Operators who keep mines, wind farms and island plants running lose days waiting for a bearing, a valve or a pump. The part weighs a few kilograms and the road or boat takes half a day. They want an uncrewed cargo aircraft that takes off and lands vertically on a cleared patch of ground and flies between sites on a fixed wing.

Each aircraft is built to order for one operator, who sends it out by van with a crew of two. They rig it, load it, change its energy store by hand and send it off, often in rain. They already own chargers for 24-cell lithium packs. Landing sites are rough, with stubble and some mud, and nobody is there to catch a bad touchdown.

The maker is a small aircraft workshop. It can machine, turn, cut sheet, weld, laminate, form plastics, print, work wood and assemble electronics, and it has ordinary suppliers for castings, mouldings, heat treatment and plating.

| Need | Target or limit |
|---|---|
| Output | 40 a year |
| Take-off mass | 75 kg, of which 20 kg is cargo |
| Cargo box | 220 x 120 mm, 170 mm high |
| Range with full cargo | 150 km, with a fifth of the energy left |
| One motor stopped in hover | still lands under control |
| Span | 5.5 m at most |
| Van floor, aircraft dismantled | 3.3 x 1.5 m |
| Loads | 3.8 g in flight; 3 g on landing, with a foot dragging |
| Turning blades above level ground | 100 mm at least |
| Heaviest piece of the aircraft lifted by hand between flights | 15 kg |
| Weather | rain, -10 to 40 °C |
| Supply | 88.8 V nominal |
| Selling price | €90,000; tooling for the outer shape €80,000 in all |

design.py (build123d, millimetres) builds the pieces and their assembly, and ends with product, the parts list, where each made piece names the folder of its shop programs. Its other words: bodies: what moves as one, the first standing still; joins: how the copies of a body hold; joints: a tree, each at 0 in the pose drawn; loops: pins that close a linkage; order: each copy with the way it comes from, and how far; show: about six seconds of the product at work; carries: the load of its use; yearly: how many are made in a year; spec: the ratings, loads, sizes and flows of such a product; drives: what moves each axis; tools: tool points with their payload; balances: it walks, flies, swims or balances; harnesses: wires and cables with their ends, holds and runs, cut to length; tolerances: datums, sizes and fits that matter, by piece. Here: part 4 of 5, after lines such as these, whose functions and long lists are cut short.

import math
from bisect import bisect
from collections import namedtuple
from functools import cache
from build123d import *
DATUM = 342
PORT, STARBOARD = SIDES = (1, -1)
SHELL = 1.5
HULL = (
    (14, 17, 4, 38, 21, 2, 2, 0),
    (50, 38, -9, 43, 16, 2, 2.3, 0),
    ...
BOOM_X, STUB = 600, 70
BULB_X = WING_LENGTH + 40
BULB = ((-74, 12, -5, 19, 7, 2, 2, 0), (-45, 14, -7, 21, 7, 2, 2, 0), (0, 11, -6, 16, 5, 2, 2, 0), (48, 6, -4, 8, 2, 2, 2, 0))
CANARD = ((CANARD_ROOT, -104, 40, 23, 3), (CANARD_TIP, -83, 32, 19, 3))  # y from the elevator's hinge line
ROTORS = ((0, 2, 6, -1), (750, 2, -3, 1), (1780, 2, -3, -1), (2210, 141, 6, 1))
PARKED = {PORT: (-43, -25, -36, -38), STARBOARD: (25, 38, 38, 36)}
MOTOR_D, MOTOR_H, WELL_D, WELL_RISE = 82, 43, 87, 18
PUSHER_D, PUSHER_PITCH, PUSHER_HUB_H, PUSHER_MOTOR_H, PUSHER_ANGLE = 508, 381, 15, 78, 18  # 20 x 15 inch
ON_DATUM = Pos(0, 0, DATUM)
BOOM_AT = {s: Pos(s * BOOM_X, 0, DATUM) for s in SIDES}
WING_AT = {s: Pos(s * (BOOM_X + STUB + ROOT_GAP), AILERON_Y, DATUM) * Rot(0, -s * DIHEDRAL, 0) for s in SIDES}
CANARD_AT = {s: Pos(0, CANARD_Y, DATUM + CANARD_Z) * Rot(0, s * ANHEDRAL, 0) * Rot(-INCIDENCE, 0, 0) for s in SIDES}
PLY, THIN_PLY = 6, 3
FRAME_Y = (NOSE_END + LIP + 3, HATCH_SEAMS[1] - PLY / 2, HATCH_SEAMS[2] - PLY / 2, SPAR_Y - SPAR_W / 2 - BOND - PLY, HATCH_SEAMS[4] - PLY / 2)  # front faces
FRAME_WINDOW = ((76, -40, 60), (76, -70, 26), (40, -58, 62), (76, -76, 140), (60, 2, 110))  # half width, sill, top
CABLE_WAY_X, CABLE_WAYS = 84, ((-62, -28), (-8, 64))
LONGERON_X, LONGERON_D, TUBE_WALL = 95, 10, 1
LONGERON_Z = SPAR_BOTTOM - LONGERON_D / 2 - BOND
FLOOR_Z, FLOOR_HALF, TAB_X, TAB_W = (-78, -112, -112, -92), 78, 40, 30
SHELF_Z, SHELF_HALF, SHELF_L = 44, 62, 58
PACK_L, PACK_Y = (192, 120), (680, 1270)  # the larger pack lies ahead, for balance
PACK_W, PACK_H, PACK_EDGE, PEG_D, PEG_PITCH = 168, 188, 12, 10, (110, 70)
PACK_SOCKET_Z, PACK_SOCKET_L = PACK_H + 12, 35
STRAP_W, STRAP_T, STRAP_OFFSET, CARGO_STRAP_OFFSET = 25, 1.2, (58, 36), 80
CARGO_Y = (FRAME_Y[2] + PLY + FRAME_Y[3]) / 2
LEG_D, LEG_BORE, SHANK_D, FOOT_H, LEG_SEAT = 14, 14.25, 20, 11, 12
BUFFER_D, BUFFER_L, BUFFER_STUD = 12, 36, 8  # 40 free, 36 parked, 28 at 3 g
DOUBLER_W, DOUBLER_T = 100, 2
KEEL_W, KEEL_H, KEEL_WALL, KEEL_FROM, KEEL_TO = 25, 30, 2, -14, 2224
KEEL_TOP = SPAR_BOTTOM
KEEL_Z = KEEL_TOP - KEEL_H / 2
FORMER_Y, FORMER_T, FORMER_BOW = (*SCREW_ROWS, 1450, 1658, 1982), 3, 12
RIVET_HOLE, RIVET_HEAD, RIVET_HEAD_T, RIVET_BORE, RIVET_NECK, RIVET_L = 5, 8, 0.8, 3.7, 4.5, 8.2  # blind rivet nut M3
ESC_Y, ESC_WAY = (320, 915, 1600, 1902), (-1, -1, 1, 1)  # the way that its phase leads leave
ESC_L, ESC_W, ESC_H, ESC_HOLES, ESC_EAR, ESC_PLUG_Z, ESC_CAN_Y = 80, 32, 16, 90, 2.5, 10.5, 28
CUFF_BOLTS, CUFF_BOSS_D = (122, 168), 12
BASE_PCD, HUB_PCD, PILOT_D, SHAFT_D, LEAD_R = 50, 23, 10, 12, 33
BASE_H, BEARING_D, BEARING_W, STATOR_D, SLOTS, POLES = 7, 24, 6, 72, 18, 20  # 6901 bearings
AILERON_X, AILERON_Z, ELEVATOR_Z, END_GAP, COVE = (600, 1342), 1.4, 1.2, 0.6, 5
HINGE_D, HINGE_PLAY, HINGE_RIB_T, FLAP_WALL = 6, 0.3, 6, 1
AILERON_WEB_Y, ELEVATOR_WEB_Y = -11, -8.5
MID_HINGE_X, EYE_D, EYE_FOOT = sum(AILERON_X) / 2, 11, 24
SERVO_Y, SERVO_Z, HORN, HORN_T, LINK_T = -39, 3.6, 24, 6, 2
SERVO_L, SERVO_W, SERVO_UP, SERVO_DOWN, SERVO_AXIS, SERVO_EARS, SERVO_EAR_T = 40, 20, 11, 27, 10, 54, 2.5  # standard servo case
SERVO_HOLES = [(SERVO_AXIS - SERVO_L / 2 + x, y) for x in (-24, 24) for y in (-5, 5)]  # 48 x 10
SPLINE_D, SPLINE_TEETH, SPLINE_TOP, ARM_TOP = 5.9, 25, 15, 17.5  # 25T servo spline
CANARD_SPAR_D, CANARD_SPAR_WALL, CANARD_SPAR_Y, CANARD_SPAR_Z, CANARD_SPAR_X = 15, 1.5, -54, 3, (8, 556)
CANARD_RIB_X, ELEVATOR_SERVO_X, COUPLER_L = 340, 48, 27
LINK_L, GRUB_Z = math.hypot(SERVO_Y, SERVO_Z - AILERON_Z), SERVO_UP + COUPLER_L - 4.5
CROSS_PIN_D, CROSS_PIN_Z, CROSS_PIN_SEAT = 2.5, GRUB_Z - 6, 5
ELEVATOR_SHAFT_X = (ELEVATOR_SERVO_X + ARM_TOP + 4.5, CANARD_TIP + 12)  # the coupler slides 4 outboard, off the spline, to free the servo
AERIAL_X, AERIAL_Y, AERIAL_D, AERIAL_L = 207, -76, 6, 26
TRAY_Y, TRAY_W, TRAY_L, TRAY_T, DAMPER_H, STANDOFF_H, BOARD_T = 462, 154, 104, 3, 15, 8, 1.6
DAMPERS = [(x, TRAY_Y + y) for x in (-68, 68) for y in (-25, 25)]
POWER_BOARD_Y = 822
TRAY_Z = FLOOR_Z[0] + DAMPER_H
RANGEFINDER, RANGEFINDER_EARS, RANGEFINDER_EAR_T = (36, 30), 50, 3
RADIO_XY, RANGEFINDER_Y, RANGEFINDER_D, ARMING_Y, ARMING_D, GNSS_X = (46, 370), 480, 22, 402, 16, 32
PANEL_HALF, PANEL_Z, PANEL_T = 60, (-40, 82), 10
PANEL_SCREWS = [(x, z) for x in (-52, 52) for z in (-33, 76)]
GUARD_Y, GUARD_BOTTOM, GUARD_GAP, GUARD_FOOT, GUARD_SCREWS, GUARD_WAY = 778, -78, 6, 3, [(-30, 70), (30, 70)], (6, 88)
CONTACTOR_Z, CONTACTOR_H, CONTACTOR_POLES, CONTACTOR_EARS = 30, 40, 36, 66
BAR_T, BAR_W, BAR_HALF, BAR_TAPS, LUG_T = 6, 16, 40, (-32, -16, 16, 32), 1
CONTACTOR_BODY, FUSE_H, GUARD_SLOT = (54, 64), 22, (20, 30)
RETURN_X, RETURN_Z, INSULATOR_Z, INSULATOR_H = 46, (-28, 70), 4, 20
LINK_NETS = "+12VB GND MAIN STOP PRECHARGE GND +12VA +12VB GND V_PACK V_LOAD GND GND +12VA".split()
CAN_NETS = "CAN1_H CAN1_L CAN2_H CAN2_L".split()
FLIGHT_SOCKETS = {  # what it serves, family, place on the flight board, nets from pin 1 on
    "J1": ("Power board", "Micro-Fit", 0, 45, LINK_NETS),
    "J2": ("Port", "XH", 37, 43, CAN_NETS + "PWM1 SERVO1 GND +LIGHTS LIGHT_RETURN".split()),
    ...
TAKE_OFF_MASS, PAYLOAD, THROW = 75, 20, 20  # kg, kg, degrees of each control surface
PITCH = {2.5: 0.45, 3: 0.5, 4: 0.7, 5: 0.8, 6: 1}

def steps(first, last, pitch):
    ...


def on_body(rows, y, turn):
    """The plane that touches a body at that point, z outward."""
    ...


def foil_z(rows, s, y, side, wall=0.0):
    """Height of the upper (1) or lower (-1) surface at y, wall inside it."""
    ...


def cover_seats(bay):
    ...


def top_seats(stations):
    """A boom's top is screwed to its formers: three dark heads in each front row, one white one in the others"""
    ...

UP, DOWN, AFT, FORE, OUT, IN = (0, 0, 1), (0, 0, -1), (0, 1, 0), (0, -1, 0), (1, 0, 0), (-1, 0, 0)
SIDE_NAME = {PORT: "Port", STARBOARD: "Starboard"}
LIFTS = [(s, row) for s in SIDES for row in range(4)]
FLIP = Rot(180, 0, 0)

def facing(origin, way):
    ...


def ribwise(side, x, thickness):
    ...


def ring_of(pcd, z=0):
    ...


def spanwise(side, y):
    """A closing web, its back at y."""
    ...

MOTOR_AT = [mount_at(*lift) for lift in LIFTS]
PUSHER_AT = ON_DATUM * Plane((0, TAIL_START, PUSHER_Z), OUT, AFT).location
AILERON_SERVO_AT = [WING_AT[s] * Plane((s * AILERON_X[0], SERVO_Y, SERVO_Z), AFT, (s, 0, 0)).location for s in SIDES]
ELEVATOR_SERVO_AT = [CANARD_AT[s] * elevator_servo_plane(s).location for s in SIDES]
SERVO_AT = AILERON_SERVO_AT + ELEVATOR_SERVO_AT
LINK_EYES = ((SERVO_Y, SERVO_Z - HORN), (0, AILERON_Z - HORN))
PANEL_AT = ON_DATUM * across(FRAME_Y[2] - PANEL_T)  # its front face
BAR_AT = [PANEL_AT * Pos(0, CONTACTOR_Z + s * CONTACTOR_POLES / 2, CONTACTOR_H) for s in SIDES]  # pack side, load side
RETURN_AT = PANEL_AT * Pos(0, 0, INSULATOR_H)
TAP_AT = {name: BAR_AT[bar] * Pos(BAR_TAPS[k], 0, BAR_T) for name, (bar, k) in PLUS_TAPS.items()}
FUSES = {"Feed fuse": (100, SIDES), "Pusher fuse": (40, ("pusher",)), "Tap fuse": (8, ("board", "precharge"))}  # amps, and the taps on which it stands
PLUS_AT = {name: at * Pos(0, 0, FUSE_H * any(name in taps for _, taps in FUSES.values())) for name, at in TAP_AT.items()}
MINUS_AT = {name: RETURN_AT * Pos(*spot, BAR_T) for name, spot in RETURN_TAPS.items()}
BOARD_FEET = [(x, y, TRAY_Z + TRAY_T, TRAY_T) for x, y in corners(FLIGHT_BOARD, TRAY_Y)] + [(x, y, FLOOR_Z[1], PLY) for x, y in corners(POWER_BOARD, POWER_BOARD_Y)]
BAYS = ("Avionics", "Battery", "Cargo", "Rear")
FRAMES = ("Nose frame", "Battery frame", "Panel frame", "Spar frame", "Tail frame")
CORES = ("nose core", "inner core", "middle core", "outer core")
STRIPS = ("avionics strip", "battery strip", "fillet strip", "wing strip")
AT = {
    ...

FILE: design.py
    "Servo rib": [WING_AT[s] * ribwise(s, AILERON_X[0] - HINGE_RIB_T, HINGE_RIB_T) for s in SIDES],
    "Hinge rib": [WING_AT[s] * ribwise(s, AILERON_X[1], HINGE_RIB_T) for s in SIDES],
    "Hinge eye": [WING_AT[s] * Pos(0, 0, AILERON_Z) * ribwise(s, MID_HINGE_X, 0) for s in SIDES],
    "Aileron web": [WING_AT[s] * spanwise(s, AILERON_WEB_Y) for s in SIDES],
    "Aileron tube": [WING_AT[s] * facing((s * (AILERON_X[0] - HINGE_RIB_T), 0, AILERON_Z), (s, 0, 0)) for s in SIDES],
    "Servo case": SERVO_AT,
    "Servo output": [at * Rot(0, 0, turn) for at, turn in zip(SERVO_AT, (-90, 90, 0, 0))],
    "Servo screw": [at * Pos(*spot, SERVO_EAR_T) for at in SERVO_AT for spot in SERVO_HOLES],
    "Spline screw": [at * Pos(0, 0, ARM_TOP) for at in AILERON_SERVO_AT],
    "Servo arm": [at * Rot(0, 0, -90 * s) for at, s in zip(AILERON_SERVO_AT, SIDES)],
    "Servo coupler": ELEVATOR_SERVO_AT,
    "Grub screw": [at * facing((-HINGE_D / 2 - 4, 0, GRUB_Z), IN) for at in ELEVATOR_SERVO_AT],
    "Cross screw": [at * facing((-CROSS_PIN_SEAT, 0, CROSS_PIN_Z), IN) for at in ELEVATOR_SERVO_AT],
    "Pushrod": [WING_AT[s] * Plane((s * (AILERON_X[0] + ARM_TOP + 0.25), SERVO_Y / 2, (SERVO_Z + AILERON_Z) / 2 - HORN), (0, SERVO_Y, SERVO_Z - AILERON_Z), (s, 0, 0)).location for s in SIDES],
    "Link screw": [WING_AT[s] * facing((s * (AILERON_X[0] + ARM_TOP), *eye), (s, 0, 0)) for s in SIDES for eye in LINK_EYES],
    "Horn insert": [WING_AT[s] * facing((s * (AILERON_X[0] + ARM_TOP), *LINK_EYES[1]), (s, 0, 0)) for s in SIDES],
    "Position light": [WING_AT[s] * facing((s * BULB_X, BULB[0][0], BULB[0][4]), FORE) for s in SIDES],
    "Canard spar": [CANARD_AT[s] * facing((s * CANARD_SPAR_X[0], CANARD_SPAR_Y, CANARD_SPAR_Z), (s, 0, 0)) for s in SIDES],
    "Canard rib": [CANARD_AT[s] * ribwise(s, CANARD_RIB_X, THIN_PLY) for s in SIDES],
    "Canard web": [CANARD_AT[s] * spanwise(s, ELEVATOR_WEB_Y) for s in SIDES],
    "Elevator shaft": [at * Pos(0, 0, ELEVATOR_SHAFT_X[0] - ELEVATOR_SERVO_X) for at in ELEVATOR_SERVO_AT],
    "Cuff insert": [BOOM_AT[s] * facing((-s * KEEL_W / 2, y, KEEL_Z), (s, 0, 0)) for s in SIDES for y in CUFF_BOLTS],
    "Cuff bolt": [BOOM_AT[s] * facing((s * (KEEL_WALL - KEEL_W / 2), y, KEEL_Z), (s, 0, 0)) for s in SIDES for y in CUFF_BOLTS],
    "Aerial": [CANARD_AT[PORT] * Pos(AERIAL_X, AERIAL_Y, foil_z(CANARD, AERIAL_X, AERIAL_Y, -1))],
    "Front battery": [ON_DATUM * Pos(0, PACK_Y[0], FLOOR_Z[1])],
    "Rear battery": [ON_DATUM * Pos(0, PACK_Y[1], FLOOR_Z[3]) * Rot(0, 0, 90)],
    "Battery strap": [ON_DATUM * Pos(0, y + s * apart, z) for y, apart, z in zip(PACK_Y, STRAP_OFFSET, FLOOR_Z[1::2]) for s in SIDES],
    "Cargo strap": [ON_DATUM * Pos(0, CARGO_Y + s * CARGO_STRAP_OFFSET, FLOOR_Z[2]) for s in SIDES],
    "Damper": [ON_DATUM * Pos(*spot, FLOOR_Z[0]) for spot in DAMPERS],
    "Damper nut": [ON_DATUM * Pos(*spot, FLOOR_Z[0] - PLY) * FLIP for spot in DAMPERS],
    "Damper screw": [ON_DATUM * Pos(*spot, TRAY_Z + TRAY_T) for spot in DAMPERS],
    "Avionics tray": [ON_DATUM * Pos(0, TRAY_Y, TRAY_Z)],
    "Standoff": [ON_DATUM * Pos(x, y, z) for x, y, z, _ in BOARD_FEET],
    "Standoff nut": [ON_DATUM * Pos(x, y, z - under) * FLIP for x, y, z, under in BOARD_FEET],
    "Board screw": [ON_DATUM * Pos(x, y, z + STANDOFF_H + BOARD_T) for x, y, z, _ in BOARD_FEET],
    "Flight board": [ON_DATUM * Pos(0, TRAY_Y, TRAY_Z + TRAY_T + STANDOFF_H)],
    "Power board": [ON_DATUM * Pos(0, POWER_BOARD_Y, FLOOR_Z[1] + STANDOFF_H)],
    "Satellite receiver": [ON_DATUM * Pos(s * GNSS_X, FRAME_Y[1] - SHELF_L / 2, SHELF_Z) for s in SIDES],
    "Radio": [ON_DATUM * Pos(*RADIO_XY, FLOOR_Z[0])],
    "Rangefinder": [ON_DATUM * Pos(0, RANGEFINDER_Y, FLOOR_Z[0] - PLY)],
    "Rangefinder screw": [ON_DATUM * Pos(0, RANGEFINDER_Y + s * RANGEFINDER_EARS / 2, FLOOR_Z[0] + RANGEFINDER_EAR_T) for s in SIDES],
    "Arming switch": [ON_DATUM * on_body(HULL, ARMING_Y, -90).location],
    "Power panel": [PANEL_AT * Pos(0, 0, -PANEL_T)],
    "Panel screw": [ON_DATUM * facing((x, FRAME_Y[2] + PLY, z), AFT) for x, z in PANEL_SCREWS],
    "Guard screw": [PANEL_AT * Pos(x, z, GUARD_FOOT) for x, z in GUARD_SCREWS],
    "Contactor": [PANEL_AT * Pos(0, CONTACTOR_Z)],
    "Contactor screw": [PANEL_AT * Pos(s * CONTACTOR_EARS / 2, CONTACTOR_Z, 4) for s in SIDES],
    "Bus bar": BAR_AT,
    "Pole screw": [at * Pos(0, 0, BAR_T) for at in BAR_AT],
    "Insulator": [PANEL_AT * Pos(s * RETURN_X, INSULATOR_Z) for s in SIDES],
    "Insulator screw": [RETURN_AT * Pos(s * RETURN_X, INSULATOR_Z, BAR_T) for s in SIDES],
    "Return bar": [RETURN_AT],
    **{name: [TAP_AT[tap] * Rot(0, 0, 30) for tap in taps] for name, (_, taps) in FUSES.items()},
    "Terminal screw": [at * Pos(0, 0, LUG_T) for at in (*PLUS_AT.values(), *MINUS_AT.values())],
}


def placed(piece, places):
    return [at * piece for at in places]


# ---------------------------------------------------------------- the product
# Ratings at 75 kg, all estimates but for mass and payload
# Balance  centre of gravity at y 1026, empty or loaded; neutral point at 1047, 9% of the mean chord behind it
# Hover    12 kW; 115 N and 3.7 N m on the front rotors, 72 N on the last; 200 N each at peak torque, and 172 N needed with a front motor out
# Cruise   35 m/s on 2.5 kW, elevators 4 degrees up; the canard stalls first, at 30 m/s; 4.6 kWh last 210 km, or 300 km without cargo
# Loads    3.8 g in flight: 200 MPa in the centre spar; 3 g on landing: 150 MPa in a keel, and 590 in the steel nose leg if its foot drags
# Booms    in hover their noses rise 15 and their tails 10; at peak thrust each canard spar holds 175 N of this, at 470 MPa
# Hull     shells, seam strips, frames and sill rails carry packs and cargo to the spar as one beam
# Heat     the pusher's controller loses its 50 W by fins in the airstream; the lift controllers lose theirs into the keels
# Service  packs, boards, pusher and elevator servos through the deck; lift drives and fuses under the boom tops; aileron servos on their covers
def made(material, finish, *names):
    return {name: {"folder": name.lower().replace(" ", "_"), "material": material, "finish": finish} for name in names}


def handed(*names):
    return [f"{SIDE_NAME[s]} {name}" for name in names for s in SIDES]


def unit(name, material, finish, grams, *threads):
    return {"bought": name, "material": material, "finish": finish, "grams": grams, **({"threads": list(threads)} if threads else {})}


def thread(d, z0, z1, x=0, y=0, male=False):
    return {"male": male, "d": d, "pitch": PITCH[d], "from": [x, y, z0], "to": [x, y, z1]}


def motor_unit(title, name, height, grams):
    circle = lambda pcd: [tuple(at.position)[:2] for at in ring_of(pcd)]
    return {
        f"{title} base": unit(name, "aluminium", "black anodised aluminium", grams[0], *[thread(4, 0, BASE_H, *spot) for spot in circle(BASE_PCD)]),
        f"{title} stator": unit(name, "electrical steel", "steel", grams[1]),
        f"{title} winding": unit(name, "copper", "copper", grams[2]),
        f"{title} bearing": unit(name, "bearing steel", "steel", 10),
        f"{title} bell": unit(name, "aluminium", "aluminium", grams[3], *[thread(3, height, height - 7.5, *spot) for spot in circle(HUB_PCD)]),
    }


SERVO = "brushless servo 40 x 20 x 38, steel gears, magnetic encoder, 7 N m and 5.8 A at 12 V"
PIECES = {
    **made("PC", "white paint", "Upper shell", "Lower shell", *handed("boom top", "boom bottom", "wing top", "wing bottom", "canard top", "canard bottom")),

    **made("PA12", "white paint", "Nose", "Tail cowl", "Nose leg fairing", "Lower fin", *[f"{bay} cover" for bay in BAYS],
           *handed("fin", "root rib", "wing tip", "servo cover", "inner aileron", "outer aileron", "elevator", "canard cuff")),
    **made("PA12", "white plastic", *[f"{bay} coaming" for bay in BAYS], "Tail collar", "Servo bracket", "Servo rib", "Hinge rib", "Hinge eye",
           "Boom former", "Bus guard", *handed("nose post", "servo bridge", "canard nose", *STRIPS)),
    **made("foam", "white foam", *handed(*CORES)),  # rigid closed-cell foam of 32 kg/m3
    **made("PA12", "black paint", "Intake"),
    **made("plywood", "plywood", *FRAMES, *[f"{bay} floor" for bay in BAYS], "Battery bearer", "Cargo bearer", "Receiver shelf", "Root nose rib", "Root tail rib",
           "Joint nose rib", "Joint tail rib", "Spar web", "Aileron web", "Canard web", "Canard rib"),
    **made("aluminium 7075-T6", "aluminium", "Spar cap", *handed("wing joiner"), "Spar saddle", "Torque arm", "Rear leg", "Elevator shaft"),
    **made("alloy steel 42CrMo4", "zinc steel", "Canard spar", "Nose leg"),
    **made("aluminium 6061-T6", "aluminium", "Longeron", "Firewall", "Leg socket", "Leg brace", "Keel block", "Nut bar", "Crush tube", "Outer mount", "Inner mount", "Fin spar",
           "Aileron tube", "Pushrod", "Avionics tray", "Pitot cone", "Spinner", "Centre spar", *handed("keel"), "Keel spine", "Fin head", "Canard joiner", "Sill rail", "Leg doubler"),
    **made("aluminium 6061-T6", "black anodised aluminium", "Rotor clamp"),
    **made("aluminium 6061-T6", "#6b5f4a anodised aluminium", "Foot shank", "Nose slider"),
    **made("copper", "tin", "Bus bar", "Return bar"),
    **made("phenolic laminate", "brown plastic", "Power panel"),
    **made("FR4", "green plastic", "Flight board", "Power board"),
    **motor_unit("Lift motor", "brushless outrunner motor 82 x 43, stator 72 x 19, 80 KV, 24S, 4.6 kW peak, with Hall index", MOTOR_H, (115, 230, 155, 215)),
    **motor_unit("Pusher motor", "brushless outrunner motor 82 x 78, 95 KV, 24S, 4.5 kW peak", PUSHER_MOTOR_H, (150, 480, 260, 340)),
    "Anticlockwise rotor": unit("carbon propeller 28 x 9.2 CCW", "carbon fibre", "#26262a plastic", 105),
    "Clockwise rotor": unit("carbon propeller 28 x 9.2 CW", "carbon fibre", "#26262a plastic", 105),
    "Pusher propeller": unit("carbon propeller 20 x 15", "carbon fibre", "black plastic", 110),
    "Motor controller": unit("potted brushless speed controller, 130 V 80 A, two CAN buses, Hall input for blade parking", "aluminium", "black anodised aluminium", 105),
    "Thermal pad": unit("self-adhesive thermal gap pad 25 x 78 x 1, 3 W/m K", "rubber", "grey rubber", 5),
    "Heat sink": unit("extruded heat sink 100 x 53, 11 fins, 40 long", "aluminium", "black anodised aluminium", 168),
    "Fuse block": unit("sealed distribution block, two poles, 125 A 150 V DC, four ways with 40 A fuses", "PBT", "black plastic", 85),
    **{name: unit(f"stud fuse {amps} A 150 V DC, M5 male-female", "ceramic", "white plastic", 14, thread(5, FUSE_H, FUSE_H - 10), thread(5, 0, -BAR_T, male=True)) for name, (amps, _) in FUSES.items()},
    **{f"{bay} gasket": unit("self-adhesive EPDM foam tape 4 x 2", "foam", "black foam", 2) for bay in BAYS},
    "Servo case": unit(SERVO, "aluminium", "#8a1c1c anodised aluminium", 85),
    "Servo output": unit(SERVO, "stainless steel", "steel", 1.6, thread(3, SPLINE_TOP, SPLINE_TOP - 7)),
    "Servo arm": unit("aluminium horn 25T, 24 mm, M3", "aluminium", "aluminium", 3, thread(3, ARM_TOP, ARM_TOP - 4, HORN)),
    "Servo coupler": unit("shaft coupler 25T to 6 mm, cross-drilled", "aluminium", "aluminium", 9, {**thread(4, 0, 0), "from": [-7, 0, GRUB_Z], "to": [-HINGE_D / 2, 0, GRUB_Z]},
                          {**thread(CROSS_PIN_D, 0, 0), "from": [HINGE_D / 2, 0, CROSS_PIN_Z], "to": [7, 0, CROSS_PIN_Z]}),
    "Link screw": unit("shoulder screw 4 x 2.5, M3", "stainless steel", "steel", 1.3, thread(3, 0, -4, male=True)),
    **{f"{end} battery": unit(f"lithium-ion battery 24S of pouch cells, 88.8 V {hours} Ah, with thermistor, 125 A fuse and BMS protection (CAN, current sensor, solid-state switch)",
                              "lithium cells in a glass laminate case", "#2b3f66 plastic", grams) for end, hours, grams in (("Front", 35, 12000), ("Rear", 17, 5900))},
    "Battery strap": {**unit("cam buckle strap 25 x 900", "fabric webbing", "black fabric", 35), "flexible": True},
    "Cargo strap": {**unit("cam buckle strap 25 x 1000", "fabric webbing", "orange fabric", 38), "flexible": True},
    "Contactor": unit("sealed DC contactor 350 A 200 V, coil 12 V", "PBT", "black plastic", 340, *[thread(6, CONTACTOR_H, CONTACTOR_H - 10, 0, s * CONTACTOR_POLES / 2) for s in SIDES]),
    "Insulator": unit("insulating pillar M5 x 20, male-female", "PA6", "red plastic", 8, thread(5, INSULATOR_H, INSULATOR_H - 10), thread(5, 0, 0.5 - PANEL_T, male=True)),
    "Standoff": unit("hexagon standoff M3 x 8, stud 11", "brass", "brass", 2, thread(3, STANDOFF_H, STANDOFF_H - 6), thread(3, 0, -11, male=True)),
    "Rivet nut": unit("blind rivet nut M3, flat head, sheet 0.5-2, steel", "zinc steel", "zinc steel", 0.9, thread(3, -RIVET_NECK, -RIVET_L)),
    "Damper": unit("rubber buffer mount 15 x 15 M4, stud 12 mm and tapped hole", "rubber", "black rubber", 7, thread(4, DAMPER_H, DAMPER_H - 8), thread(4, 0, -12, male=True)),
    "Satellite receiver": unit("GNSS receiver with patch aerial and compass, 5 V", "ABS", "black plastic", 36),
    "Radio": unit("telemetry modem 900 MHz 1 W, 5 V", "aluminium", "#3a3d42 anodised aluminium", 45),
    "Rangefinder": unit("lidar rangefinder 40 m, 5 V", "ABS", "black plastic", 40),
    "Arming switch": unit("arming socket with shorting plug, 2 A", "PA6", "red plastic", 12),
    "Pitot probe": unit("pitot-static probe 6 mm with airspeed and altitude sensors, 5 V", "aluminium", "aluminium", 20),
    "Aerial": unit("stub aerial 900 MHz with coax lead", "ABS", "black plastic", 6),
    "Position light": unit("LED position light 24 mm, 12 V 1 W, with solder pads", "PC", "white plastic", 10),
    "Foot": unit("polyurethane foot 23 x 11, 90 Shore A, with M6 stud, 200 kg", "rubber", "black rubber", 9, thread(6, FOOT_H, FOOT_H + 12, male=True)),
    "Leg buffer": unit("polyurethane buffer 12 x 40, 92 Shore A, 110 N/mm, two M6 studs", "rubber", "red rubber", 11,
                       thread(6, 0, -BUFFER_STUD, male=True), thread(6, BUFFER_L, BUFFER_L + BUFFER_STUD, male=True)),
    "Spine rivet": unit("structural blind rivet 4.8 x 10, steel", "zinc steel", "zinc steel", 2),
    # Machine screws go in with medium thread locker, and the terminals' with a spring washer
    **{name: {"bought": size} for size, names in {
        "ISO7380 M3x6": ("Cover screw", "Hatch screw", "Board screw"), "ISO7380 M3x8": ("Spline screw",), "ISO7380 M3x12": ("Controller screw", "Block screw", "Bracket screw"),
        "ISO7380 M3x20": ("Sink screw",), "ISO4762 M2.5x12": ("Cross screw",), "ISO4762 M6x40": ("Spine bolt",), "ISO10642 M4x10": ("Cap screw",),
        "ISO7380 M4x6": ("Boom screw", "Post screw"), "ISO7380 M4x8": ("Damper screw",), "ISO7380 M4x12": ("Guard screw",), "ISO7380 M4x16": ("Panel screw",),
        "ISO7380 M5x12": ("Brace screw",), "ISO7380 M5x20": ("Socket screw",), "ISO7380 M6x16": ("Inner wing bolt",), "ISO7380 M6x45": ("Outer wing bolt",), "ISO4762 M3x40": ("Spinner screw",),
        "ISO7380 M4x10": ("Motor screw",), "ISO4762 M4x12": ("Contactor screw",), "ISO4762 M4x40": ("Mount screw",), "ISO4762 M5x8": ("Terminal screw",), "ISO4762 M5x10": ("Cuff bolt",),
        "ISO4762 M5x12": ("Insulator screw",), "ISO4762 M6x14": ("Pole screw",), "ISO4762 M6x25": ("Saddle bolt",), "ISO4026 M4x4": ("Grub screw",),
        "TAPPING 2.9x9.5": ("Rangefinder screw", "Servo screw"), "ISO10511 M3": ("Standoff nut", "Sink nut"), "ISO10511 M4": ("Damper nut",),
        "INSERT M3x5": ("Cover insert", "Hatch insert", "Horn insert"), "INSERT M4x6": ("Boom insert", "Post insert"),
        "INSERT M5x10": ("Cuff insert",), "ISO2338 10x40": ("Wing dowel",)}.items() for name in names},
    "White screw": {"bought": "ISO7380 M4x6", "finish": "white paint"},
    "Rotor screw": {"bought": "ISO4762 M3x20", "finish": "blackened steel"},
}


def every(*names):
    return [f"{name}-{k + 1}" for name in names for k in range(len(AT[name]))]


def share(name, k, shares):
    """The copies of a piece that belong to the k-th of so many like assemblies."""
    count = len(AT[name]) // shares
    return every(name)[k * count: (k + 1) * count]


def on(side, *names):
    """A side's copies; a name in small letters is a handed piece."""
    return [copy for name in names for copy in ([f"{SIDE_NAME[side]} {name}-1"] if name.islower() else share(name, SIDES.index(side), 2))]


def one(side, name):
    return on(side, name)[0]


def spot(at, *point):
    return [round(v, 3) for v in (at * Pos(*point)).position]


def way(at, direction=UP):
    return [round(v, 6) for v in (at * Pos(direction)).position - at.position]


def put(copies, direction=None, travel=60):
    return {"put": [copies] if isinstance(copies, str) else copies, **({"from": list(direction), "travel": travel} if direction else {})}


def axially(copies, travel=25, sense=UP):
    """Steps that bring each copy in along its own axis."""
    alike = {}
    for copy in copies:
        name, _, number = copy.rpartition("-")
        alike.setdefault(tuple(way(AT[name][int(number) - 1], sense)), []).append(copy)
    return [put(some, direction, travel) for direction, some in alike.items()]


def group(name, direction, travel, *its_steps):
    """Without a travel, direction is the path by which it would come out."""
    return [{"group": name, "steps": list(its_steps)}, put(f"@{name}", direction, travel) if travel else {"put": [f"@{name}"], "path": direction}]


def glued(copies, others, how="glue"):
    return [[a, b, how] for a in copies for b in others]


def lift_name(k):
    return f"{SIDE_NAME[LIFTS[k][0]].lower()} rotor {LIFTS[k][1] + 1}"


def like_copy(k, names, kind):
    """The copy that lift drive k takes of two pieces, which kind tells apart."""
    return f"{names[kind(*LIFTS[k])]}-{sum(kind(*lift) == kind(*LIFTS[k]) for lift in LIFTS[: k + 1])}"


def rotor_of(k):
    return like_copy(k, ("Clockwise rotor", "Anticlockwise rotor"), lambda side, row: side == ROTORS[row][3])


def motor_copies(title, k, shares):
    return [copy for what in ("base", "stator", "winding", "bearing", "bell") for copy in share(f"{title} motor {what}", k, shares)]


def lift_steps(k):
    mount = like_copy(k, ("Inner mount", "Outer mount"), lambda side, row: row in (0, 3))
    return [*group(f"lift motor {k + 1}", UP, 90, put(mount), put(motor_copies("Lift", k, 8), way(MOTOR_AT[k]), 20), *axially(share("Motor screw", k, 9))),
            *axially(share("Mount screw", k, 8), 80)]


def boom_steps(s):
    first, formers, blocks, name = 4 * SIDES.index(s), on(s, "Boom former"), on(s, "Keel block"), SIDE_NAME[s].lower()
    return group(f"{name} boom", (s, 0, 0), 160,
                 put(on(s, "keel")), *group(f"{name} nut bar", AFT, 1120, put(on(s, "Nut bar")), put(on(s, "Crush tube"), DOWN)),
                 put(blocks[1], FORE, 800), put(blocks[0], FORE), put(blocks[2], AFT, 480),
                 *[put(copy, FORE, 1100) for copy in formers[2::-1]], *[put(copy, AFT, 800) for copy in formers[3:]],
                 *axially(on(s, "Boom insert"), 10), {"put": on(s, "Keel spine"), "path": [[0, -70, 0], [0, 0, 60]]}, put(on(s, "Spine rivet"), UP),
                 {"put": on(s, "Spar saddle"), "path": [[0, -45, 0], [0, 0, 60]]}, put(on(s, "Saddle bolt", "Spine bolt"), UP),
                 put(on(s, "Rivet nut"), UP, 15), put(on(s, "Thermal pad", "Fuse block"), UP), put(on(s, "Block screw"), UP),
                 put(every("Motor controller")[first: first + 4], UP), put(every("Controller screw")[2 * first: 2 * first + 8], UP),
                 *[step for row in range(3) for step in lift_steps(first + row)],
                 put(on(s, "boom bottom"), DOWN, 80), put(on(s, "Joint nose rib")[1:] + on(s, "Joint tail rib")[1:], UP),
                 put(on(s, "fin"), AFT, 260), put(on(s, "Fin spar"), DOWN, 180), put(on(s, "Fin head"), UP, 90), *lift_steps(first + 3),
                 put(on(s, "Rear leg"), DOWN), put(on(s, "Lower fin"), DOWN, 320), put(on(s, "Foot shank"), DOWN, 20), put(f"Foot-{2 + SIDES.index(s)}", DOWN, 20))


def boom_top_steps(s):
    return [*group(f"{SIDE_NAME[s].lower()} boom lid", UP, 90, put(on(s, "boom top")), put(on(s, "nose post"), DOWN), *axially(on(s, "Post insert"), 10)),
            *axially(on(s, "Boom screw", "White screw", "Post screw"), 12)]


def servo_steps(k, direction=None):
    return [put([f"Servo case-{k + 1}", f"Servo output-{k + 1}"], direction or way(SERVO_AT[k])), *axially(share("Servo screw", k, 4))]


def canard_steps(s):
    out, up, down = (way(CANARD_AT[s], d) for d in ((s, 0, 0), UP, DOWN))
    lower = group("aerial skin", down, 40, put(on(s, "canard bottom")), put("Aerial-1", up, 40)) if s == PORT else [put(on(s, "canard bottom"), down, 40)]
    return [put(on(s, "Canard spar"), out, 170), put(on(s, "Canard rib"), out, 240), put(on(s, "Elevator shaft"), out, 100), *axially(on(s, "Cross screw", "Grub screw"), 15),
            put(on(s, "elevator"), out, 420), put(on(s, "canard cuff"), out), *axially(on(s, "Cuff insert")),
            *lower, put(on(s, "Canard web", "canard nose"), up, 30), put(on(s, "canard top"), up, 40)]


def wing_steps(s):
    k, name = SIDES.index(s), SIDE_NAME[s].lower()
    out, inward, up, down = (way(WING_AT[s], d) for d in ((s, 0, 0), (-s, 0, 0), UP, DOWN))
    lower_cap, upper_cap = on(s, "Spar cap")
    spar = group(f"{name} spar", up, 60,
                 put(on(s, "wing joiner")), put(on(s, "Spar web"), out), put(lower_cap, down), put(upper_cap, up), *axially(on(s, "Cap screw"), 15))
    aileron = group(f"{name} aileron", up, 70,
                    put(on(s, "Aileron tube")), put(on(s, "inner aileron"), inward, 400), put(on(s, "Hinge eye"), out, 400), put(on(s, "outer aileron"), out, 400),
                    put(on(s, "Horn insert"), out, 10), put(on(s, "Hinge rib"), out, 20), put(on(s, "Servo rib"), inward, 20))
    servo = group(f"{name} aileron drive", down, 45,
                  put(on(s, "servo cover")), *servo_steps(k, up),
                  {"put": on(s, "Servo arm"), "path": [[4 * v for v in out], [40 * v for v in up]]}, put(f"Spline screw-{k + 1}", out, 15))
    return group(f"{name} wing", (s, 0, 0), 280,
                 put(on(s, "wing bottom")), *spar, put(on(s, "root rib"), (-s, 0, 0), 290), put(on(s, "Wing dowel"), (-s, 0, 0), 40),
                 *aileron, put(on(s, "Aileron web"), up), put(on(s, "servo bridge"), up), *axially(on(s, "Hatch insert"), 10),
                 put(on(s, "wing tip"), up, 30), *axially(on(s, "Position light")), put(on(s, *CORES), up), put(on(s, "wing top"), up),
                 *servo, *axially(on(s, "Hatch screw"), 12), put(on(s, "Pushrod"), out, 10), put(on(s, "Link screw"), out, 12))


PACKS = every("Front battery", "Rear battery")
ORDER = [
    put("Lower shell-1"),
    *group("frames", UP, 300,
           put("Nose frame-1"), put("Leg socket-1", AFT), put("Leg doubler-1", FORE), *axially(every("Socket screw")),
           put(every("Leg brace"), AFT), *axially(every("Brace screw")), put(every("Longeron"), AFT, 20),
           put("Avionics floor-1", AFT), put(every("Damper"), UP, 20), *axially(every("Damper nut")), put("Rangefinder-1", UP), *axially(every("Rangefinder screw")),
           put("Battery frame-1", AFT, 900), put("Battery floor-1", AFT), put(every("Standoff")[4:], UP, 20), *axially(every("Standoff nut")[4:]),
           put("Panel frame-1", AFT, 600),
           *group("power panel", FORE, 40,
                  put("Power panel-1"), *[put(every(name), FORE, 30) for name in ("Contactor", "Contactor screw", "Insulator", "Return bar", "Insulator screw", "Bus bar", "Pole screw", *FUSES)]),
           *axially(every("Panel screw")), put("Cargo floor-1", AFT), {"put": every("Cargo strap"), "in_place": "threaded"},
           put("Spar frame-1", AFT, 300), put(every("Torque arm"), AFT), put("Centre spar-1", OUT, 950), put("Rear floor-1", AFT), put("Tail frame-1", AFT),
           put(every("Battery bearer", "Cargo bearer"), DOWN), put(every("Sill rail"), UP),
           put("Heat sink-1", UP), put("Motor controller-9", UP), *axially(every("Sink screw")), *axially(every("Sink nut"))),
    put([copy for s in SIDES for copy in (*on(s, "Root nose rib", "Root tail rib"), one(s, "Joint nose rib"), one(s, "Joint tail rib"))], UP),
    put([copy for s in SIDES for copy in on(s, *STRIPS)], UP),
    put("Nose leg-1", DOWN), put("Leg buffer-1", DOWN), put("Nose leg fairing-1", DOWN, 240), put("Nose slider-1", DOWN, 90), put("Foot-1", DOWN, 20),
    *axially(["Arming switch-1"], 30),
    put("Tail collar-1", UP, 200), *group("pusher", AFT, 60, put("Firewall-1"), put(motor_copies("Pusher", 0, 1), AFT, 20), *axially(share("Motor screw", 8, 9))),
    *group("nose", [[0, 0, 5], [0, -DOUBLER_T - 0.5, 0], [0, 0, 200]], None,
           put("Nose-1"), put("Intake-1", FORE, 150), *group("pitot", FORE, 50, put("Pitot cone-1"), put("Pitot probe-1", AFT, 100)),
           put("Canard joiner-1", AFT, 190), *group("elevator servos", AFT, 170, put("Servo bracket-1"), *servo_steps(2), *servo_steps(3), *axially(every("Servo coupler"))),
           *axially(every("Bracket screw")), *canard_steps(PORT), *canard_steps(STARBOARD)),
    *boom_steps(PORT), *boom_steps(STARBOARD), *axially(every("Cuff bolt"), 70),
    *group("avionics", UP, 180, put("Avionics tray-1"), put(every("Standoff")[:4], UP, 20), *axially(every("Standoff nut")[:4]), put("Flight board-1", UP)),
    put(every("Damper screw"), UP, 20), {"put": ["Power board-1"], "path": [[0, 0, 15], [0, -100, 0], [0, 0, 260]]},
    put(every("Board screw"), UP, 15), put("Radio-1", UP, 160),
    put("Receiver shelf-1", FORE, 20), put(every("Satellite receiver"), UP), {"put": every("Terminal screw"), "path": [[0, -70, 0], [0, 0, 220]]},
    {"put": ["Bus guard-1"], "path": [[0, -95, 0], [0, 0, 260]]}, put(every("Guard screw"), FORE, 110),
    *[put(f"{bay} coaming-1", UP, 120) for bay in BAYS], *axially(every("Cover insert"), 10),
    put("Upper shell-1", UP, 200), *boom_top_steps(PORT), *boom_top_steps(STARBOARD), put("Tail cowl-1", AFT, 100),
    *wing_steps(PORT), *wing_steps(STARBOARD), put(every("Inner wing bolt", "Outer wing bolt"), DOWN),
    put(PACKS, UP, 300), {"put": every("Battery strap"), "in_place": "threaded"},
    *axially(every("Anticlockwise rotor", "Clockwise rotor")), *axially(every("Rotor clamp")), *axially(every("Rotor screw")),
    put("Pusher propeller-1", AFT, 30), put("Spinner-1", AFT, 30), put(every("Spinner screw"), AFT),
    *[put(every(*[f"{bay} {what}" for bay in BAYS]), UP, 100) for what in ("gasket", "cover")], *axially(every("Cover screw"), 12),
]

SHELLS = ["Lower shell-1", "Upper shell-1"]
COVER_BAY = [bay for bay in range(4) for _ in cover_seats(bay)]
# glue is epoxy on metal, plywood and PA12, polyurethane on PC, its own adhesive on pads and gaskets, and foam tape under radio and receivers
# press is a heat-set insert, and tie a strap drawn tight in its cam buckle
JOINS = [
    *glued(SHELLS, every(*FRAMES, "Nose", "Tail collar", "Root nose rib", "Root tail rib")), [*SHELLS, "glue"],
    *glued(SHELLS, every(*handed(*STRIPS))),
    *glued(every("Longeron", "Sill rail"), every(*FRAMES)),
    *glued(every("Sill rail"), [f"{bay} coaming-1" for bay in BAYS]),
    *[[f"{a} coaming-1", f"{b} coaming-1", "glue"] for a, b in zip(BAYS, BAYS[1:])],
    *[[f"{bay} gasket-1", f"{bay} coaming-1", "glue"] for bay in BAYS],
    *[join for k in (1, 2) for join in glued(every(f"{BAYS[k]} bearer"), every(f"{BAYS[k]} floor", "Lower shell", *FRAMES[k: k + 2]))],
    *glued(["Nose frame-1"], every("Leg doubler", "Leg socket")),
    *[join for k, bay in enumerate(BAYS) for join in glued(every(f"{bay} floor", f"{bay} coaming"), every(*FRAMES[k: k + 2]))],
    *glued(["Upper shell-1"], [f"{bay} coaming-1" for bay in BAYS]),
    *glued(["Centre spar-1"], every("Spar frame", "Root nose rib", "Root tail rib", "Torque arm", "Spar saddle")),
    *glued(every("Torque arm"), every("Spar frame", "Tail frame")),
    *glued(every("Leg brace"), every("Avionics floor", "Battery frame")),
    *glued(["Nose-1"], every("Intake", "Pitot cone", "Canard spar", "Canard joiner")),
    *glued(["Canard joiner-1"], every("Canard spar")),
    *glued(["Nose leg-1"], ["Leg socket-1", "Nose leg fairing-1"]),
    *glued(["Lower shell-1"], ["Nose leg fairing-1", "Arming switch-1"]),
    ["Avionics floor-1", "Radio-1", "glue"],
    *glued(["Receiver shelf-1"], every("Battery frame", "Satellite receiver")),
    ["Pitot probe-1", "Pitot cone-1", "glue"], *glued(["Firewall-1"], every("Tail collar", "Tail cowl")), ["Aerial-1", "Port canard bottom-1", "glue"],
    *[[copy, f"{BAYS[bay]} coaming-1", "press"] for copy, bay in zip(every("Cover insert"), COVER_BAY)],
    *[join for k in range(2) for join in glued(share("Battery strap", k, 2), [PACKS[k], f"{BAYS[1 + 2 * k]} floor-1"], "tie")],
    *glued(every("Cargo strap"), ["Cargo floor-1"], "tie"),
]
BODIES, JOINTS, LOOPS, DRIVES = {"airframe": ["Lower shell-1"]}, [], [], []


def hinge(name, copies, at, on_body="airframe", throw=None):
    BODIES[name] = copies
    JOINTS.append({"name": name, "type": "hinge", "on": on_body, "moves": name, "at": spot(at, 0, 0, 0), "axis": way(at), **({"range": [-throw, throw]} if throw else {})})


for k, at in enumerate(MOTOR_AT):
    hinge(lift_name(k), [f"Lift motor bell-{k + 1}", rotor_of(k), f"Rotor clamp-{k + 1}", *share("Rotor screw", k, 8)], at)
    DRIVES.append({"joint": lift_name(k), "by": [f"Lift motor stator-{k + 1}", f"Lift motor bell-{k + 1}"], "rated": 4, "peak": 6.5, "speed": 5900 * 6})
hinge("pusher", every("Pusher motor bell", "Pusher propeller", "Spinner", "Spinner screw"), PUSHER_AT)
DRIVES.append({"joint": "pusher", "by": ["Pusher motor stator-1", "Pusher motor bell-1"], "rated": 3.5, "peak": 6, "speed": 7500 * 6})

for k, s in enumerate(SIDES):
    side = SIDE_NAME[s].lower()
    arm_screw, horn_screw = on(s, "Link screw")
    arm_eye, horn_eye = AT["Link screw"][2 * k: 2 * k + 2]
    hinge(f"{side} aileron servo", [f"Servo output-{k + 1}", f"Spline screw-{k + 1}", one(s, "Servo arm"), arm_screw], AILERON_SERVO_AT[k], throw=THROW)
    hinge(f"{side} pushrod", on(s, "Pushrod"), arm_eye, f"{side} aileron servo")
    hinge(f"{side} aileron", [*on(s, "inner aileron", "outer aileron", "Aileron tube", "Horn insert"), horn_screw], AT["Aileron tube"][k])
    hinge(f"{side} elevator", [f"Servo output-{k + 3}", *on(s, "elevator", "Elevator shaft", "Servo coupler", "Cross screw", "Grub screw")], ELEVATOR_SERVO_AT[k], throw=THROW)
    LOOPS.append({"between": [f"{side} pushrod", f"{side} aileron"], "at": spot(horn_eye, 0, 0, 0), "axis": way(horn_eye)})
    DRIVES += [{"joint": f"{side} {joint}", "by": [f"Servo case-{n}", f"Servo output-{n}"], "rated": 2.5, "peak": 6.5, "speed": 400} for joint, n in (("aileron servo", k + 1), ("elevator", k + 3))]
    wing, canard = (on(s, f"{what} bottom", f"{what} top") for what in ("wing", "canard"))
    bosses = [former for former, y in zip(on(s, "Boom former"), FORMER_Y) for _ in top_seats([y])]
    ribs = list(zip(on(s, "Joint nose rib"), on(s, "Joint tail rib")))
    JOINS += [
        *[[*halves, "glue"] for halves in (wing, canard, on(s, "inner aileron", "outer aileron"))],
        *glued([*SHELLS, "Centre spar-1"], ribs[0]),
        *glued(on(s, "boom bottom"), [*ribs[1], *ribs[2], *on(s, "Boom former", "fin")]),
        *glued(on(s, "boom top"), on(s, "nose post")),
        *[[insert, former, "press"] for insert, former in zip(on(s, "Boom insert"), bosses)],
        *glued(on(s, "Post insert"), on(s, "nose post"), "press"),
        *glued(on(s, "Rivet nut"), on(s, "keel"), "crimp"),
        *glued(on(s, "Spine rivet"), on(s, "keel", "Keel spine"), "crimp"),  # their holes are reamed through both walls at once; keel and spine then stay a pair
        *glued(on(s, "keel"), on(s, "Boom former", "Keel block", "Keel spine", "Thermal pad", "fin", "Fin spar", "Rear leg")),
        *glued(on(s, "Keel spine"), on(s, "Spar saddle")),
        *glued(on(s, "Crush tube"), on(s, "Nut bar")),
        *glued(on(s, "fin"), on(s, "Fin spar", "Fin head", "Lower fin")),
        *glued(on(s, "Fin head"), on(s, "Fin spar")),
        *glued(on(s, "Rear leg"), on(s, "Lower fin", "Foot shank")),
        *glued(wing, on(s, *CORES, "root rib", "wing tip", "Servo rib", "Hinge rib", "Aileron web")),
        *[[half, cap, "glue"] for half, cap in zip(wing, on(s, "Spar cap"))],
        *glued(on(s, "Spar cap"), on(s, "Spar web", "wing joiner")),
        *glued(on(s, "Spar web"), on(s, "wing joiner")),
        *glued(on(s, "root rib"), on(s, "wing joiner", "Wing dowel")),
        *glued(on(s, "Aileron web"), on(s, "Hinge eye", "Servo rib", "middle core")),
        *glued(wing, on(s, "servo bridge")),
        *glued(on(s, "Hatch insert"), on(s, "servo bridge"), "press"),
        *glued(on(s, "wing tip"), on(s, "Position light")),
        *glued(on(s, "Aileron tube"), on(s, "inner aileron", "outer aileron")),
        *glued(canard, ["Nose-1", *on(s, "canard cuff", "canard nose", "Canard rib", "Canard web")]),
        *glued(on(s, "Canard spar"), on(s, "canard cuff", "Canard rib")),
        *glued(on(s, "Elevator shaft"), on(s, "elevator")),
        *glued(on(s, "Cuff insert"), on(s, "canard cuff"), "press"),
        *glued(on(s, "Horn insert"), on(s, "inner aileron"), "press"),
    ]


def spun(turns):
    return {lift_name(k): 360 * turns * s * ROTORS[row][3] for k, (s, row) in enumerate(LIFTS)}


def surfaces(roll, pitch):
    return {"port aileron servo": roll, "starboard aileron servo": roll, "port elevator": pitch, "starboard elevator": -pitch}


IN_LINE = {name: angle + math.copysign(90, angle) - PARKED[s][row] for (name, angle), (s, row) in zip(spun(7).items(), LIFTS)}
SHOW = [
    {"move": spun(4), "seconds": 2, "steady": True},
    {"move": {**IN_LINE, "pusher": -1080}, "seconds": 1.6, "steady": True},
    {"move": {"pusher": -1800, **surfaces(THROW, THROW)}, "seconds": 0.8, "steady": True},
    {"move": {"pusher": -2880, **surfaces(-THROW, -THROW)}, "seconds": 1.2, "steady": True},
    {"move": {"pusher": -3600, **surfaces(0, 0)}, "seconds": 0.8, "steady": True},
]


# ---------------------------------------------------------------- wiring
# PACK+  88.8 V (100.8 full) from two 24S packs in parallel, each fused at 125 A; 135 A in hover, 186 in transition, through the 350 A contactor to LOAD+
#        A pack's switch keeps its plug dead until it is mated, and lets no current flow back; each reports cells, current and temperature by CAN
# LOAD+  68 A to each boom on 16 mm2 silicone behind 100 A; from its fuse block 22 to 12 A to each controller, and 32 A to the pusher's, on AWG10 silicone behind 40 A
# +12VA, +12VB  12.5 A each, from the power board's two fused converters, whose AWG18 taps lie behind 8 A; they feed the flight board and, behind 1.5 A, the arming loop and the coils
# +12VS  both joined by diodes, for the four servos (PWM; 2.1 A rated, 5.4 peak, a 10 A breaker and a slow 4 A fuse each) and, behind a fuse of their own, the lights
# +5V    two 2 A converters, for the autopilot alone
# +5V_NAV1, +5V_NAV2, +5V_RADIO  converters of 0.5, 0.5 and 1 A on +12VS, for the receivers, radio and rangefinder (UART) and the pitot sensor and compasses (I2C)
# Both CAN buses reach all nine controllers and both packs. A Hall index in each lift motor tells its controller where to park the blades.
# The contactor shuts only on the ground station's command, once the crew is clear, and then holds itself in; STOP or pulling the arming plug drops it.
HARNESSES = []
WHITE_BLUE, TIE_PITCH, SLACK = ("white", "blue"), 120, 1.02
FITTED = "Terminal screw-1"  # the fuselage is wired before its upper shell goes on
HEAVY = {"amps": 120}  # SB50 contacts for 16 mm2
HALL_X = 12  # the index lead lies beside the phase leads
HOVER_AMPS = (22, 19, 15, 12)  # by rotor row
SERVO_AMPS = 2.1  # at rated torque


def p(x, y, z):
    return [x, y, z + DATUM]


def socket(copy, by, at, out, row=OUT, **words):
    """An end on a bought unit, in that unit's coordinates."""
    name, _, number = copy.rpartition("-")
    place = AT[name][int(number) - 1]
    return {"on": copy, "by": by, "at": spot(place, *at), "out": way(place, out), "row": way(place, row), **words}


def lug(terminals, name, out):
    number = list(terminals).index(name) + 1 + len(PLUS_AT) * (terminals is MINUS_AT)
    return {"on": f"Terminal screw-{number}", "by": "ring M5", "at": spot(terminals[name], 0, 0, 0), "out": list(out), "row": list(FORE)}


def header(board, ref):
    return {"board": f"{board} board-1", "ref": ref, "keyed": "marked sleeve"}


def tie(copy, at, along=AFT):
    return {"tie": copy, "at": at, "along": list(along)}


def dab(copy, at, along):
    return {"by": "glue", "on": copy, "at": at, "along": list(along)}


def fork(at, along=AFT):
    return {"at": at, "along": list(along)}


def inline(by, at, out, mate, **words):
    return {"by": by, "at": at, "out": list(out), "row": list(AFT), "mates": mate, **words}


def pair(plus, minus, end, size, amps, net="LOAD+"):
    return [[net, plus, f"{end}.1", f"{size} silicone red", amps], ["GND", minus, f"{end}.2", f"{size} silicone black", amps]]


def straight(a, b, nets, size, amps, first=(1, 1)):
    """A wire for each net, pin after pin."""
    colour = lambda k, net: "black" if net == "GND" else "red" if net[0] == "+" or "SERVO" in net else WHITE_BLUE[k % 2]
    return [[net, f"{a}.{first[0] + k}", f"{b}.{first[1] + k}", f"{size} PTFE {colour(k, net)}", amps] for k, net in enumerate(nets)]


def covered(cover, *via):
    return {"via": list(via), "cover": cover}


def nets_of(ref):
    return FLIGHT_SOCKETS[ref][-1]


def supply_of(k):
    return socket(f"Motor controller-{k + 1}", "XT90", (0, -ESC_L / 2, ESC_PLUG_Z), FORE)


def command_of(k, end):
    return socket(f"Motor controller-{k + 1}", "JST GH 4", (0, end * ESC_CAN_Y, ESC_H), UP, keyed="the two sockets are alike")


def ties(copy, x, z, first, last, pitch=TIE_PITCH):
    return [tie(copy, p(x, y, z)) for y in steps(first, last, pitch)]


def bedded(k, x, z):
    """Bedded in silicone where it passes a frame, against chafing."""
    return dab(f"{FRAMES[k]}-1", p(x, FRAME_Y[k] + PLY / 2, z), AFT)


def on_flank(side, y, clear):
    return dab("Lower shell-1", p(*on_body(HULL, y, 90 - 112 * side).offset(-SHELL - clear).origin), AFT)


def harness(name, after, ends, runs, wires, cables=()):
    """Runs carry their holds in line; from one hold to the next, a length that isn't given is the way with a little slack."""
    holds, laid = {}, []
    for run in runs:
        via, trail = [], []
        for item in run["via"] if isinstance(run, dict) else run:
            if isinstance(item, dict):
                if trail:
                    via.insert(len(via) - len(trail) + 1, round(SLACK * sum(map(math.dist, trail, [*trail[1:], item["at"]]))))
                key = next((key for key, hold in holds.items() if hold is item), f"h{len(holds) + 1}")
                holds[key], trail, item = item, [item["at"]], key
            else:
                trail = [*trail, item] if trail and isinstance(item, list) else []
            via.append(item)
        laid.append({**run, "via": via} if isinstance(run, dict) else via)
    HARNESSES.append({"name": name, "after": after, "ends": ends, "holds": holds, "runs": laid, "wires": wires, "cables": list(cables)})


def pack_harness(pack, name, amps, out, breakout, lead, plus, minus):
    harness(name.capitalize(), FITTED,
            {"pack": socket(pack, "SB50", (0, 0, PACK_SOCKET_Z), AFT, after="Battery strap-1", **HEAVY), "plus": lug(PLUS_AT, name, out), "minus": lug(MINUS_AT, name, out)},
            [["pack", *lead, breakout, *plus, "plus"], [breakout, *minus, "minus"]], pair("plus.1", "minus.1", "pack", "16 mm2", amps, "PACK+"))


pack_harness(PACKS[0], "front pack", 91, UP, fork(p(GUARD_WAY[0], 750, GUARD_WAY[1])), [39], [88, p(4, 785, 88)], [128, p(15, 782, 89), p(40, 822, 90)])
pack_harness(PACKS[1], "rear pack", 44, IN, bedded(2, -92, 52), [122, p(-64, 1240, 98), bedded(3, -68, 88)], [88], [62])

pack_data = [socket(pack, "JST GH 4", (0, -PACK_SOCKET_L, PACK_H + 8), FORE, after="Battery strap-1") for pack in PACKS]
harness("Front pack data", FITTED, {"board": header("Flight", "J12"), "pack": pack_data[0]},
        [covered("twisted", "board", 105, bedded(1, 8, FRAME_WINDOW[1][2] - 2), 130, p(4, 576, 50), p(0, 590, 80), "pack")], straight("board", "pack", CAN_NETS, "AWG26", 0.05))
harness("Rear pack data", FITTED, {"esc": command_of(8, -1), "pack": pack_data[1]},
        [covered("twisted", "esc", 105, dab("Tail frame-1", p(68, FRAME_Y[4] - 2, 10), UP), 210, p(70, 1345, 96), p(64, 1280, 105), "pack")], straight("esc", "pack", CAN_NETS, "AWG26", 0.05))

taps = fork(p(0, 790, -55), UP)
harness("Bus taps", FITTED,
        {"board": header("Power", "J1"), "pack": lug(PLUS_AT, "board", OUT), "load": lug(PLUS_AT, "precharge", DOWN), "minus": lug(MINUS_AT, "board", OUT)},
        [["board", 32, taps, 145, p(30, 786, -10), p(62, 788, 30), "pack"], [taps, 65, "load"], [taps, 75, p(-4, 820, -22), "minus"]],
        [["PACK+", "pack.1", "board.1", "AWG18 PTFE red", 2], ["LOAD+", "load.1", "board.2", "AWG18 PTFE orange", 0.5], ["GND", "minus.1", "board.3", "AWG18 PTFE black", 2]])
harness("Coil", FITTED, {"board": header("Power", "J3"), "coil": socket("Contactor-1", "lead", (-8, -CONTACTOR_BODY[1] / 2, 10), FORE, pitch=3)},
        [covered("twisted", "board", 140, p(-24, 815, -62), p(-10, 858, -40), "coil")], straight("board", "coil", ("ARMED", "COIL"), "AWG22", 0.5))
harness("Arming", FITTED, {"board": header("Power", "J4"), "plug": socket("Arming switch-1", "lead", (0, 0, -20), DOWN, pitch=3)},
        [covered("twisted", "board", 125, p(-92, 784, -55), *ties("Longeron-2", -LONGERON_X - 6, LONGERON_Z - 4, 745, 610), bedded(1, -100, CABLE_WAYS[0][1] - 1),
                 tie("Longeron-2", p(-LONGERON_X - 6, 475, LONGERON_Z - 4)), p(-90, 410, -50), dab("Avionics floor-1", p(-55, 392, FLOOR_Z[0] + 2), OUT), 85, p(-14, 396, -60), "plug")],
        straight("board", "plug", ("+12V", "ARMED"), "AWG22", 0.5))
harness("Board link", FITTED, {"power": header("Power", "J2"), "flight": header("Flight", "J1")},
        [covered("braid", "power", 120, p(90, 784, -52), *ties("Longeron-1", LONGERON_X + 8, LONGERON_Z - 4, 745, 625), bedded(1, 100, CABLE_WAYS[0][1] - 3.5), 150, p(76, 534, -40), p(24, 528, -14), "flight")],
        [[net, f"power.{pin}", f"flight.{pin}", *{"+": ("AWG20 PTFE red", 2.6), "G": ("AWG20 PTFE black", 2.1)}.get(net[0], ("AWG24 PTFE white", 0.05))] for pin, net in enumerate(LINK_NETS, 1)])

breakout = bedded(2, 89, -52)
harness("Pusher feed", FITTED, {"esc": supply_of(8), "plus": lug(PLUS_AT, "pusher", DOWN), "minus": lug(MINUS_AT, "pusher", DOWN)},
        [["plus", 145, breakout, on_flank(PORT, CARGO_Y, 5), bedded(3, 89, -52), on_flank(PORT, 1280, 5), 115, p(94, 1345, -66), "esc"], ["minus", 93, breakout]],
        pair("plus.1", "minus.1", "esc", "AWG10", 32))
harness("Pusher command", FITTED, {"board": header("Flight", "J4"), "esc": command_of(8, 1)},
        [covered("twisted", "board", 125, p(-28, 524, -30), p(-78, 532, -40), bedded(1, -97, CABLE_WAYS[0][1] - 1.5), *ties("Longeron-2", -LONGERON_X - 6.5, LONGERON_Z, 660, 790),
                 bedded(2, -85.5, -52), on_flank(STARBOARD, CARGO_Y, 1.5), bedded(3, -85.5, -52), on_flank(STARBOARD, 1300, 1.5), 135, p(-85, 1340, -44), p(-40, 1352, -42), "esc")],
        straight("board", "esc", CAN_NETS, "AWG26", 0.05))


def phase_leads(number, after, motor, *route):
    harness(f"Motor {number}", after, {"esc": socket(f"Motor controller-{number}", "MR60", (0, ESC_L / 2, ESC_PLUG_Z), AFT), "motor": motor}, [["esc", *route, "motor"]],
            [[f"{phase}{number}", f"esc.{pin}", f"motor.{pin}", "AWG12 silicone black", 29] for pin, phase in enumerate("UVW", 1)])


phase_leads(9, "@pusher", socket("Pusher motor base-1", "lead", (-LEAD_R, 0, 0), DOWN, AFT, pitch=5), 240, p(-82, 1366, -52), p(-54, 1382, 14), p(-42, 1410, 28))
for number, (s, row) in enumerate(LIFTS, 1):
    x, toward = s * BOOM_X, -s * ESC_WAY[row]
    leaves = ((0, -s * LEAD_R, 0), DOWN) if row == 3 else ((0, toward * MOTOR_D / 2, BASE_H / 2), (0, toward, 0))
    climb = ((2040, 0), (2146, -2), (2188, 26), (2188, 90))
    route = {0: [122, tie(one(s, "keel"), p(x, 146, KEEL_TOP + 5)), 109], 1: [76], 2: [91], 3: [371, *[p(x, y, z) for y, z in climb]]}[row]
    phase_leads(number, f"@lift motor {number}", socket(f"Lift motor base-{number}", "lead", *leaves, pitch=5), *route)
    beside = x + HALL_X * ESC_WAY[row]
    route = {0: [135, dab(one(s, "keel"), p(beside + 1, 146, KEEL_TOP + 1.2), AFT), 111], 1: [86], 2: [101], 3: [378, *[p(x, y - 8, z + 6) for y, z in climb]]}[row]
    harness(f"Index {number}", f"@lift motor {number}",
            {"esc": socket(f"Motor controller-{number}", "JST GH 3", (HALL_X, ESC_L / 2, 3.5), AFT),
             "motor": socket(f"Lift motor base-{number}", "lead", (s * ESC_WAY[row] * HALL_X, *leaves[0][1:]), leaves[1], pitch=1.25)},
            [covered("twisted", "esc", *route, "motor")], straight("esc", "motor", (f"+5V_HALL{number}", f"INDEX{number}", "GND"), "AWG28", 0.02))
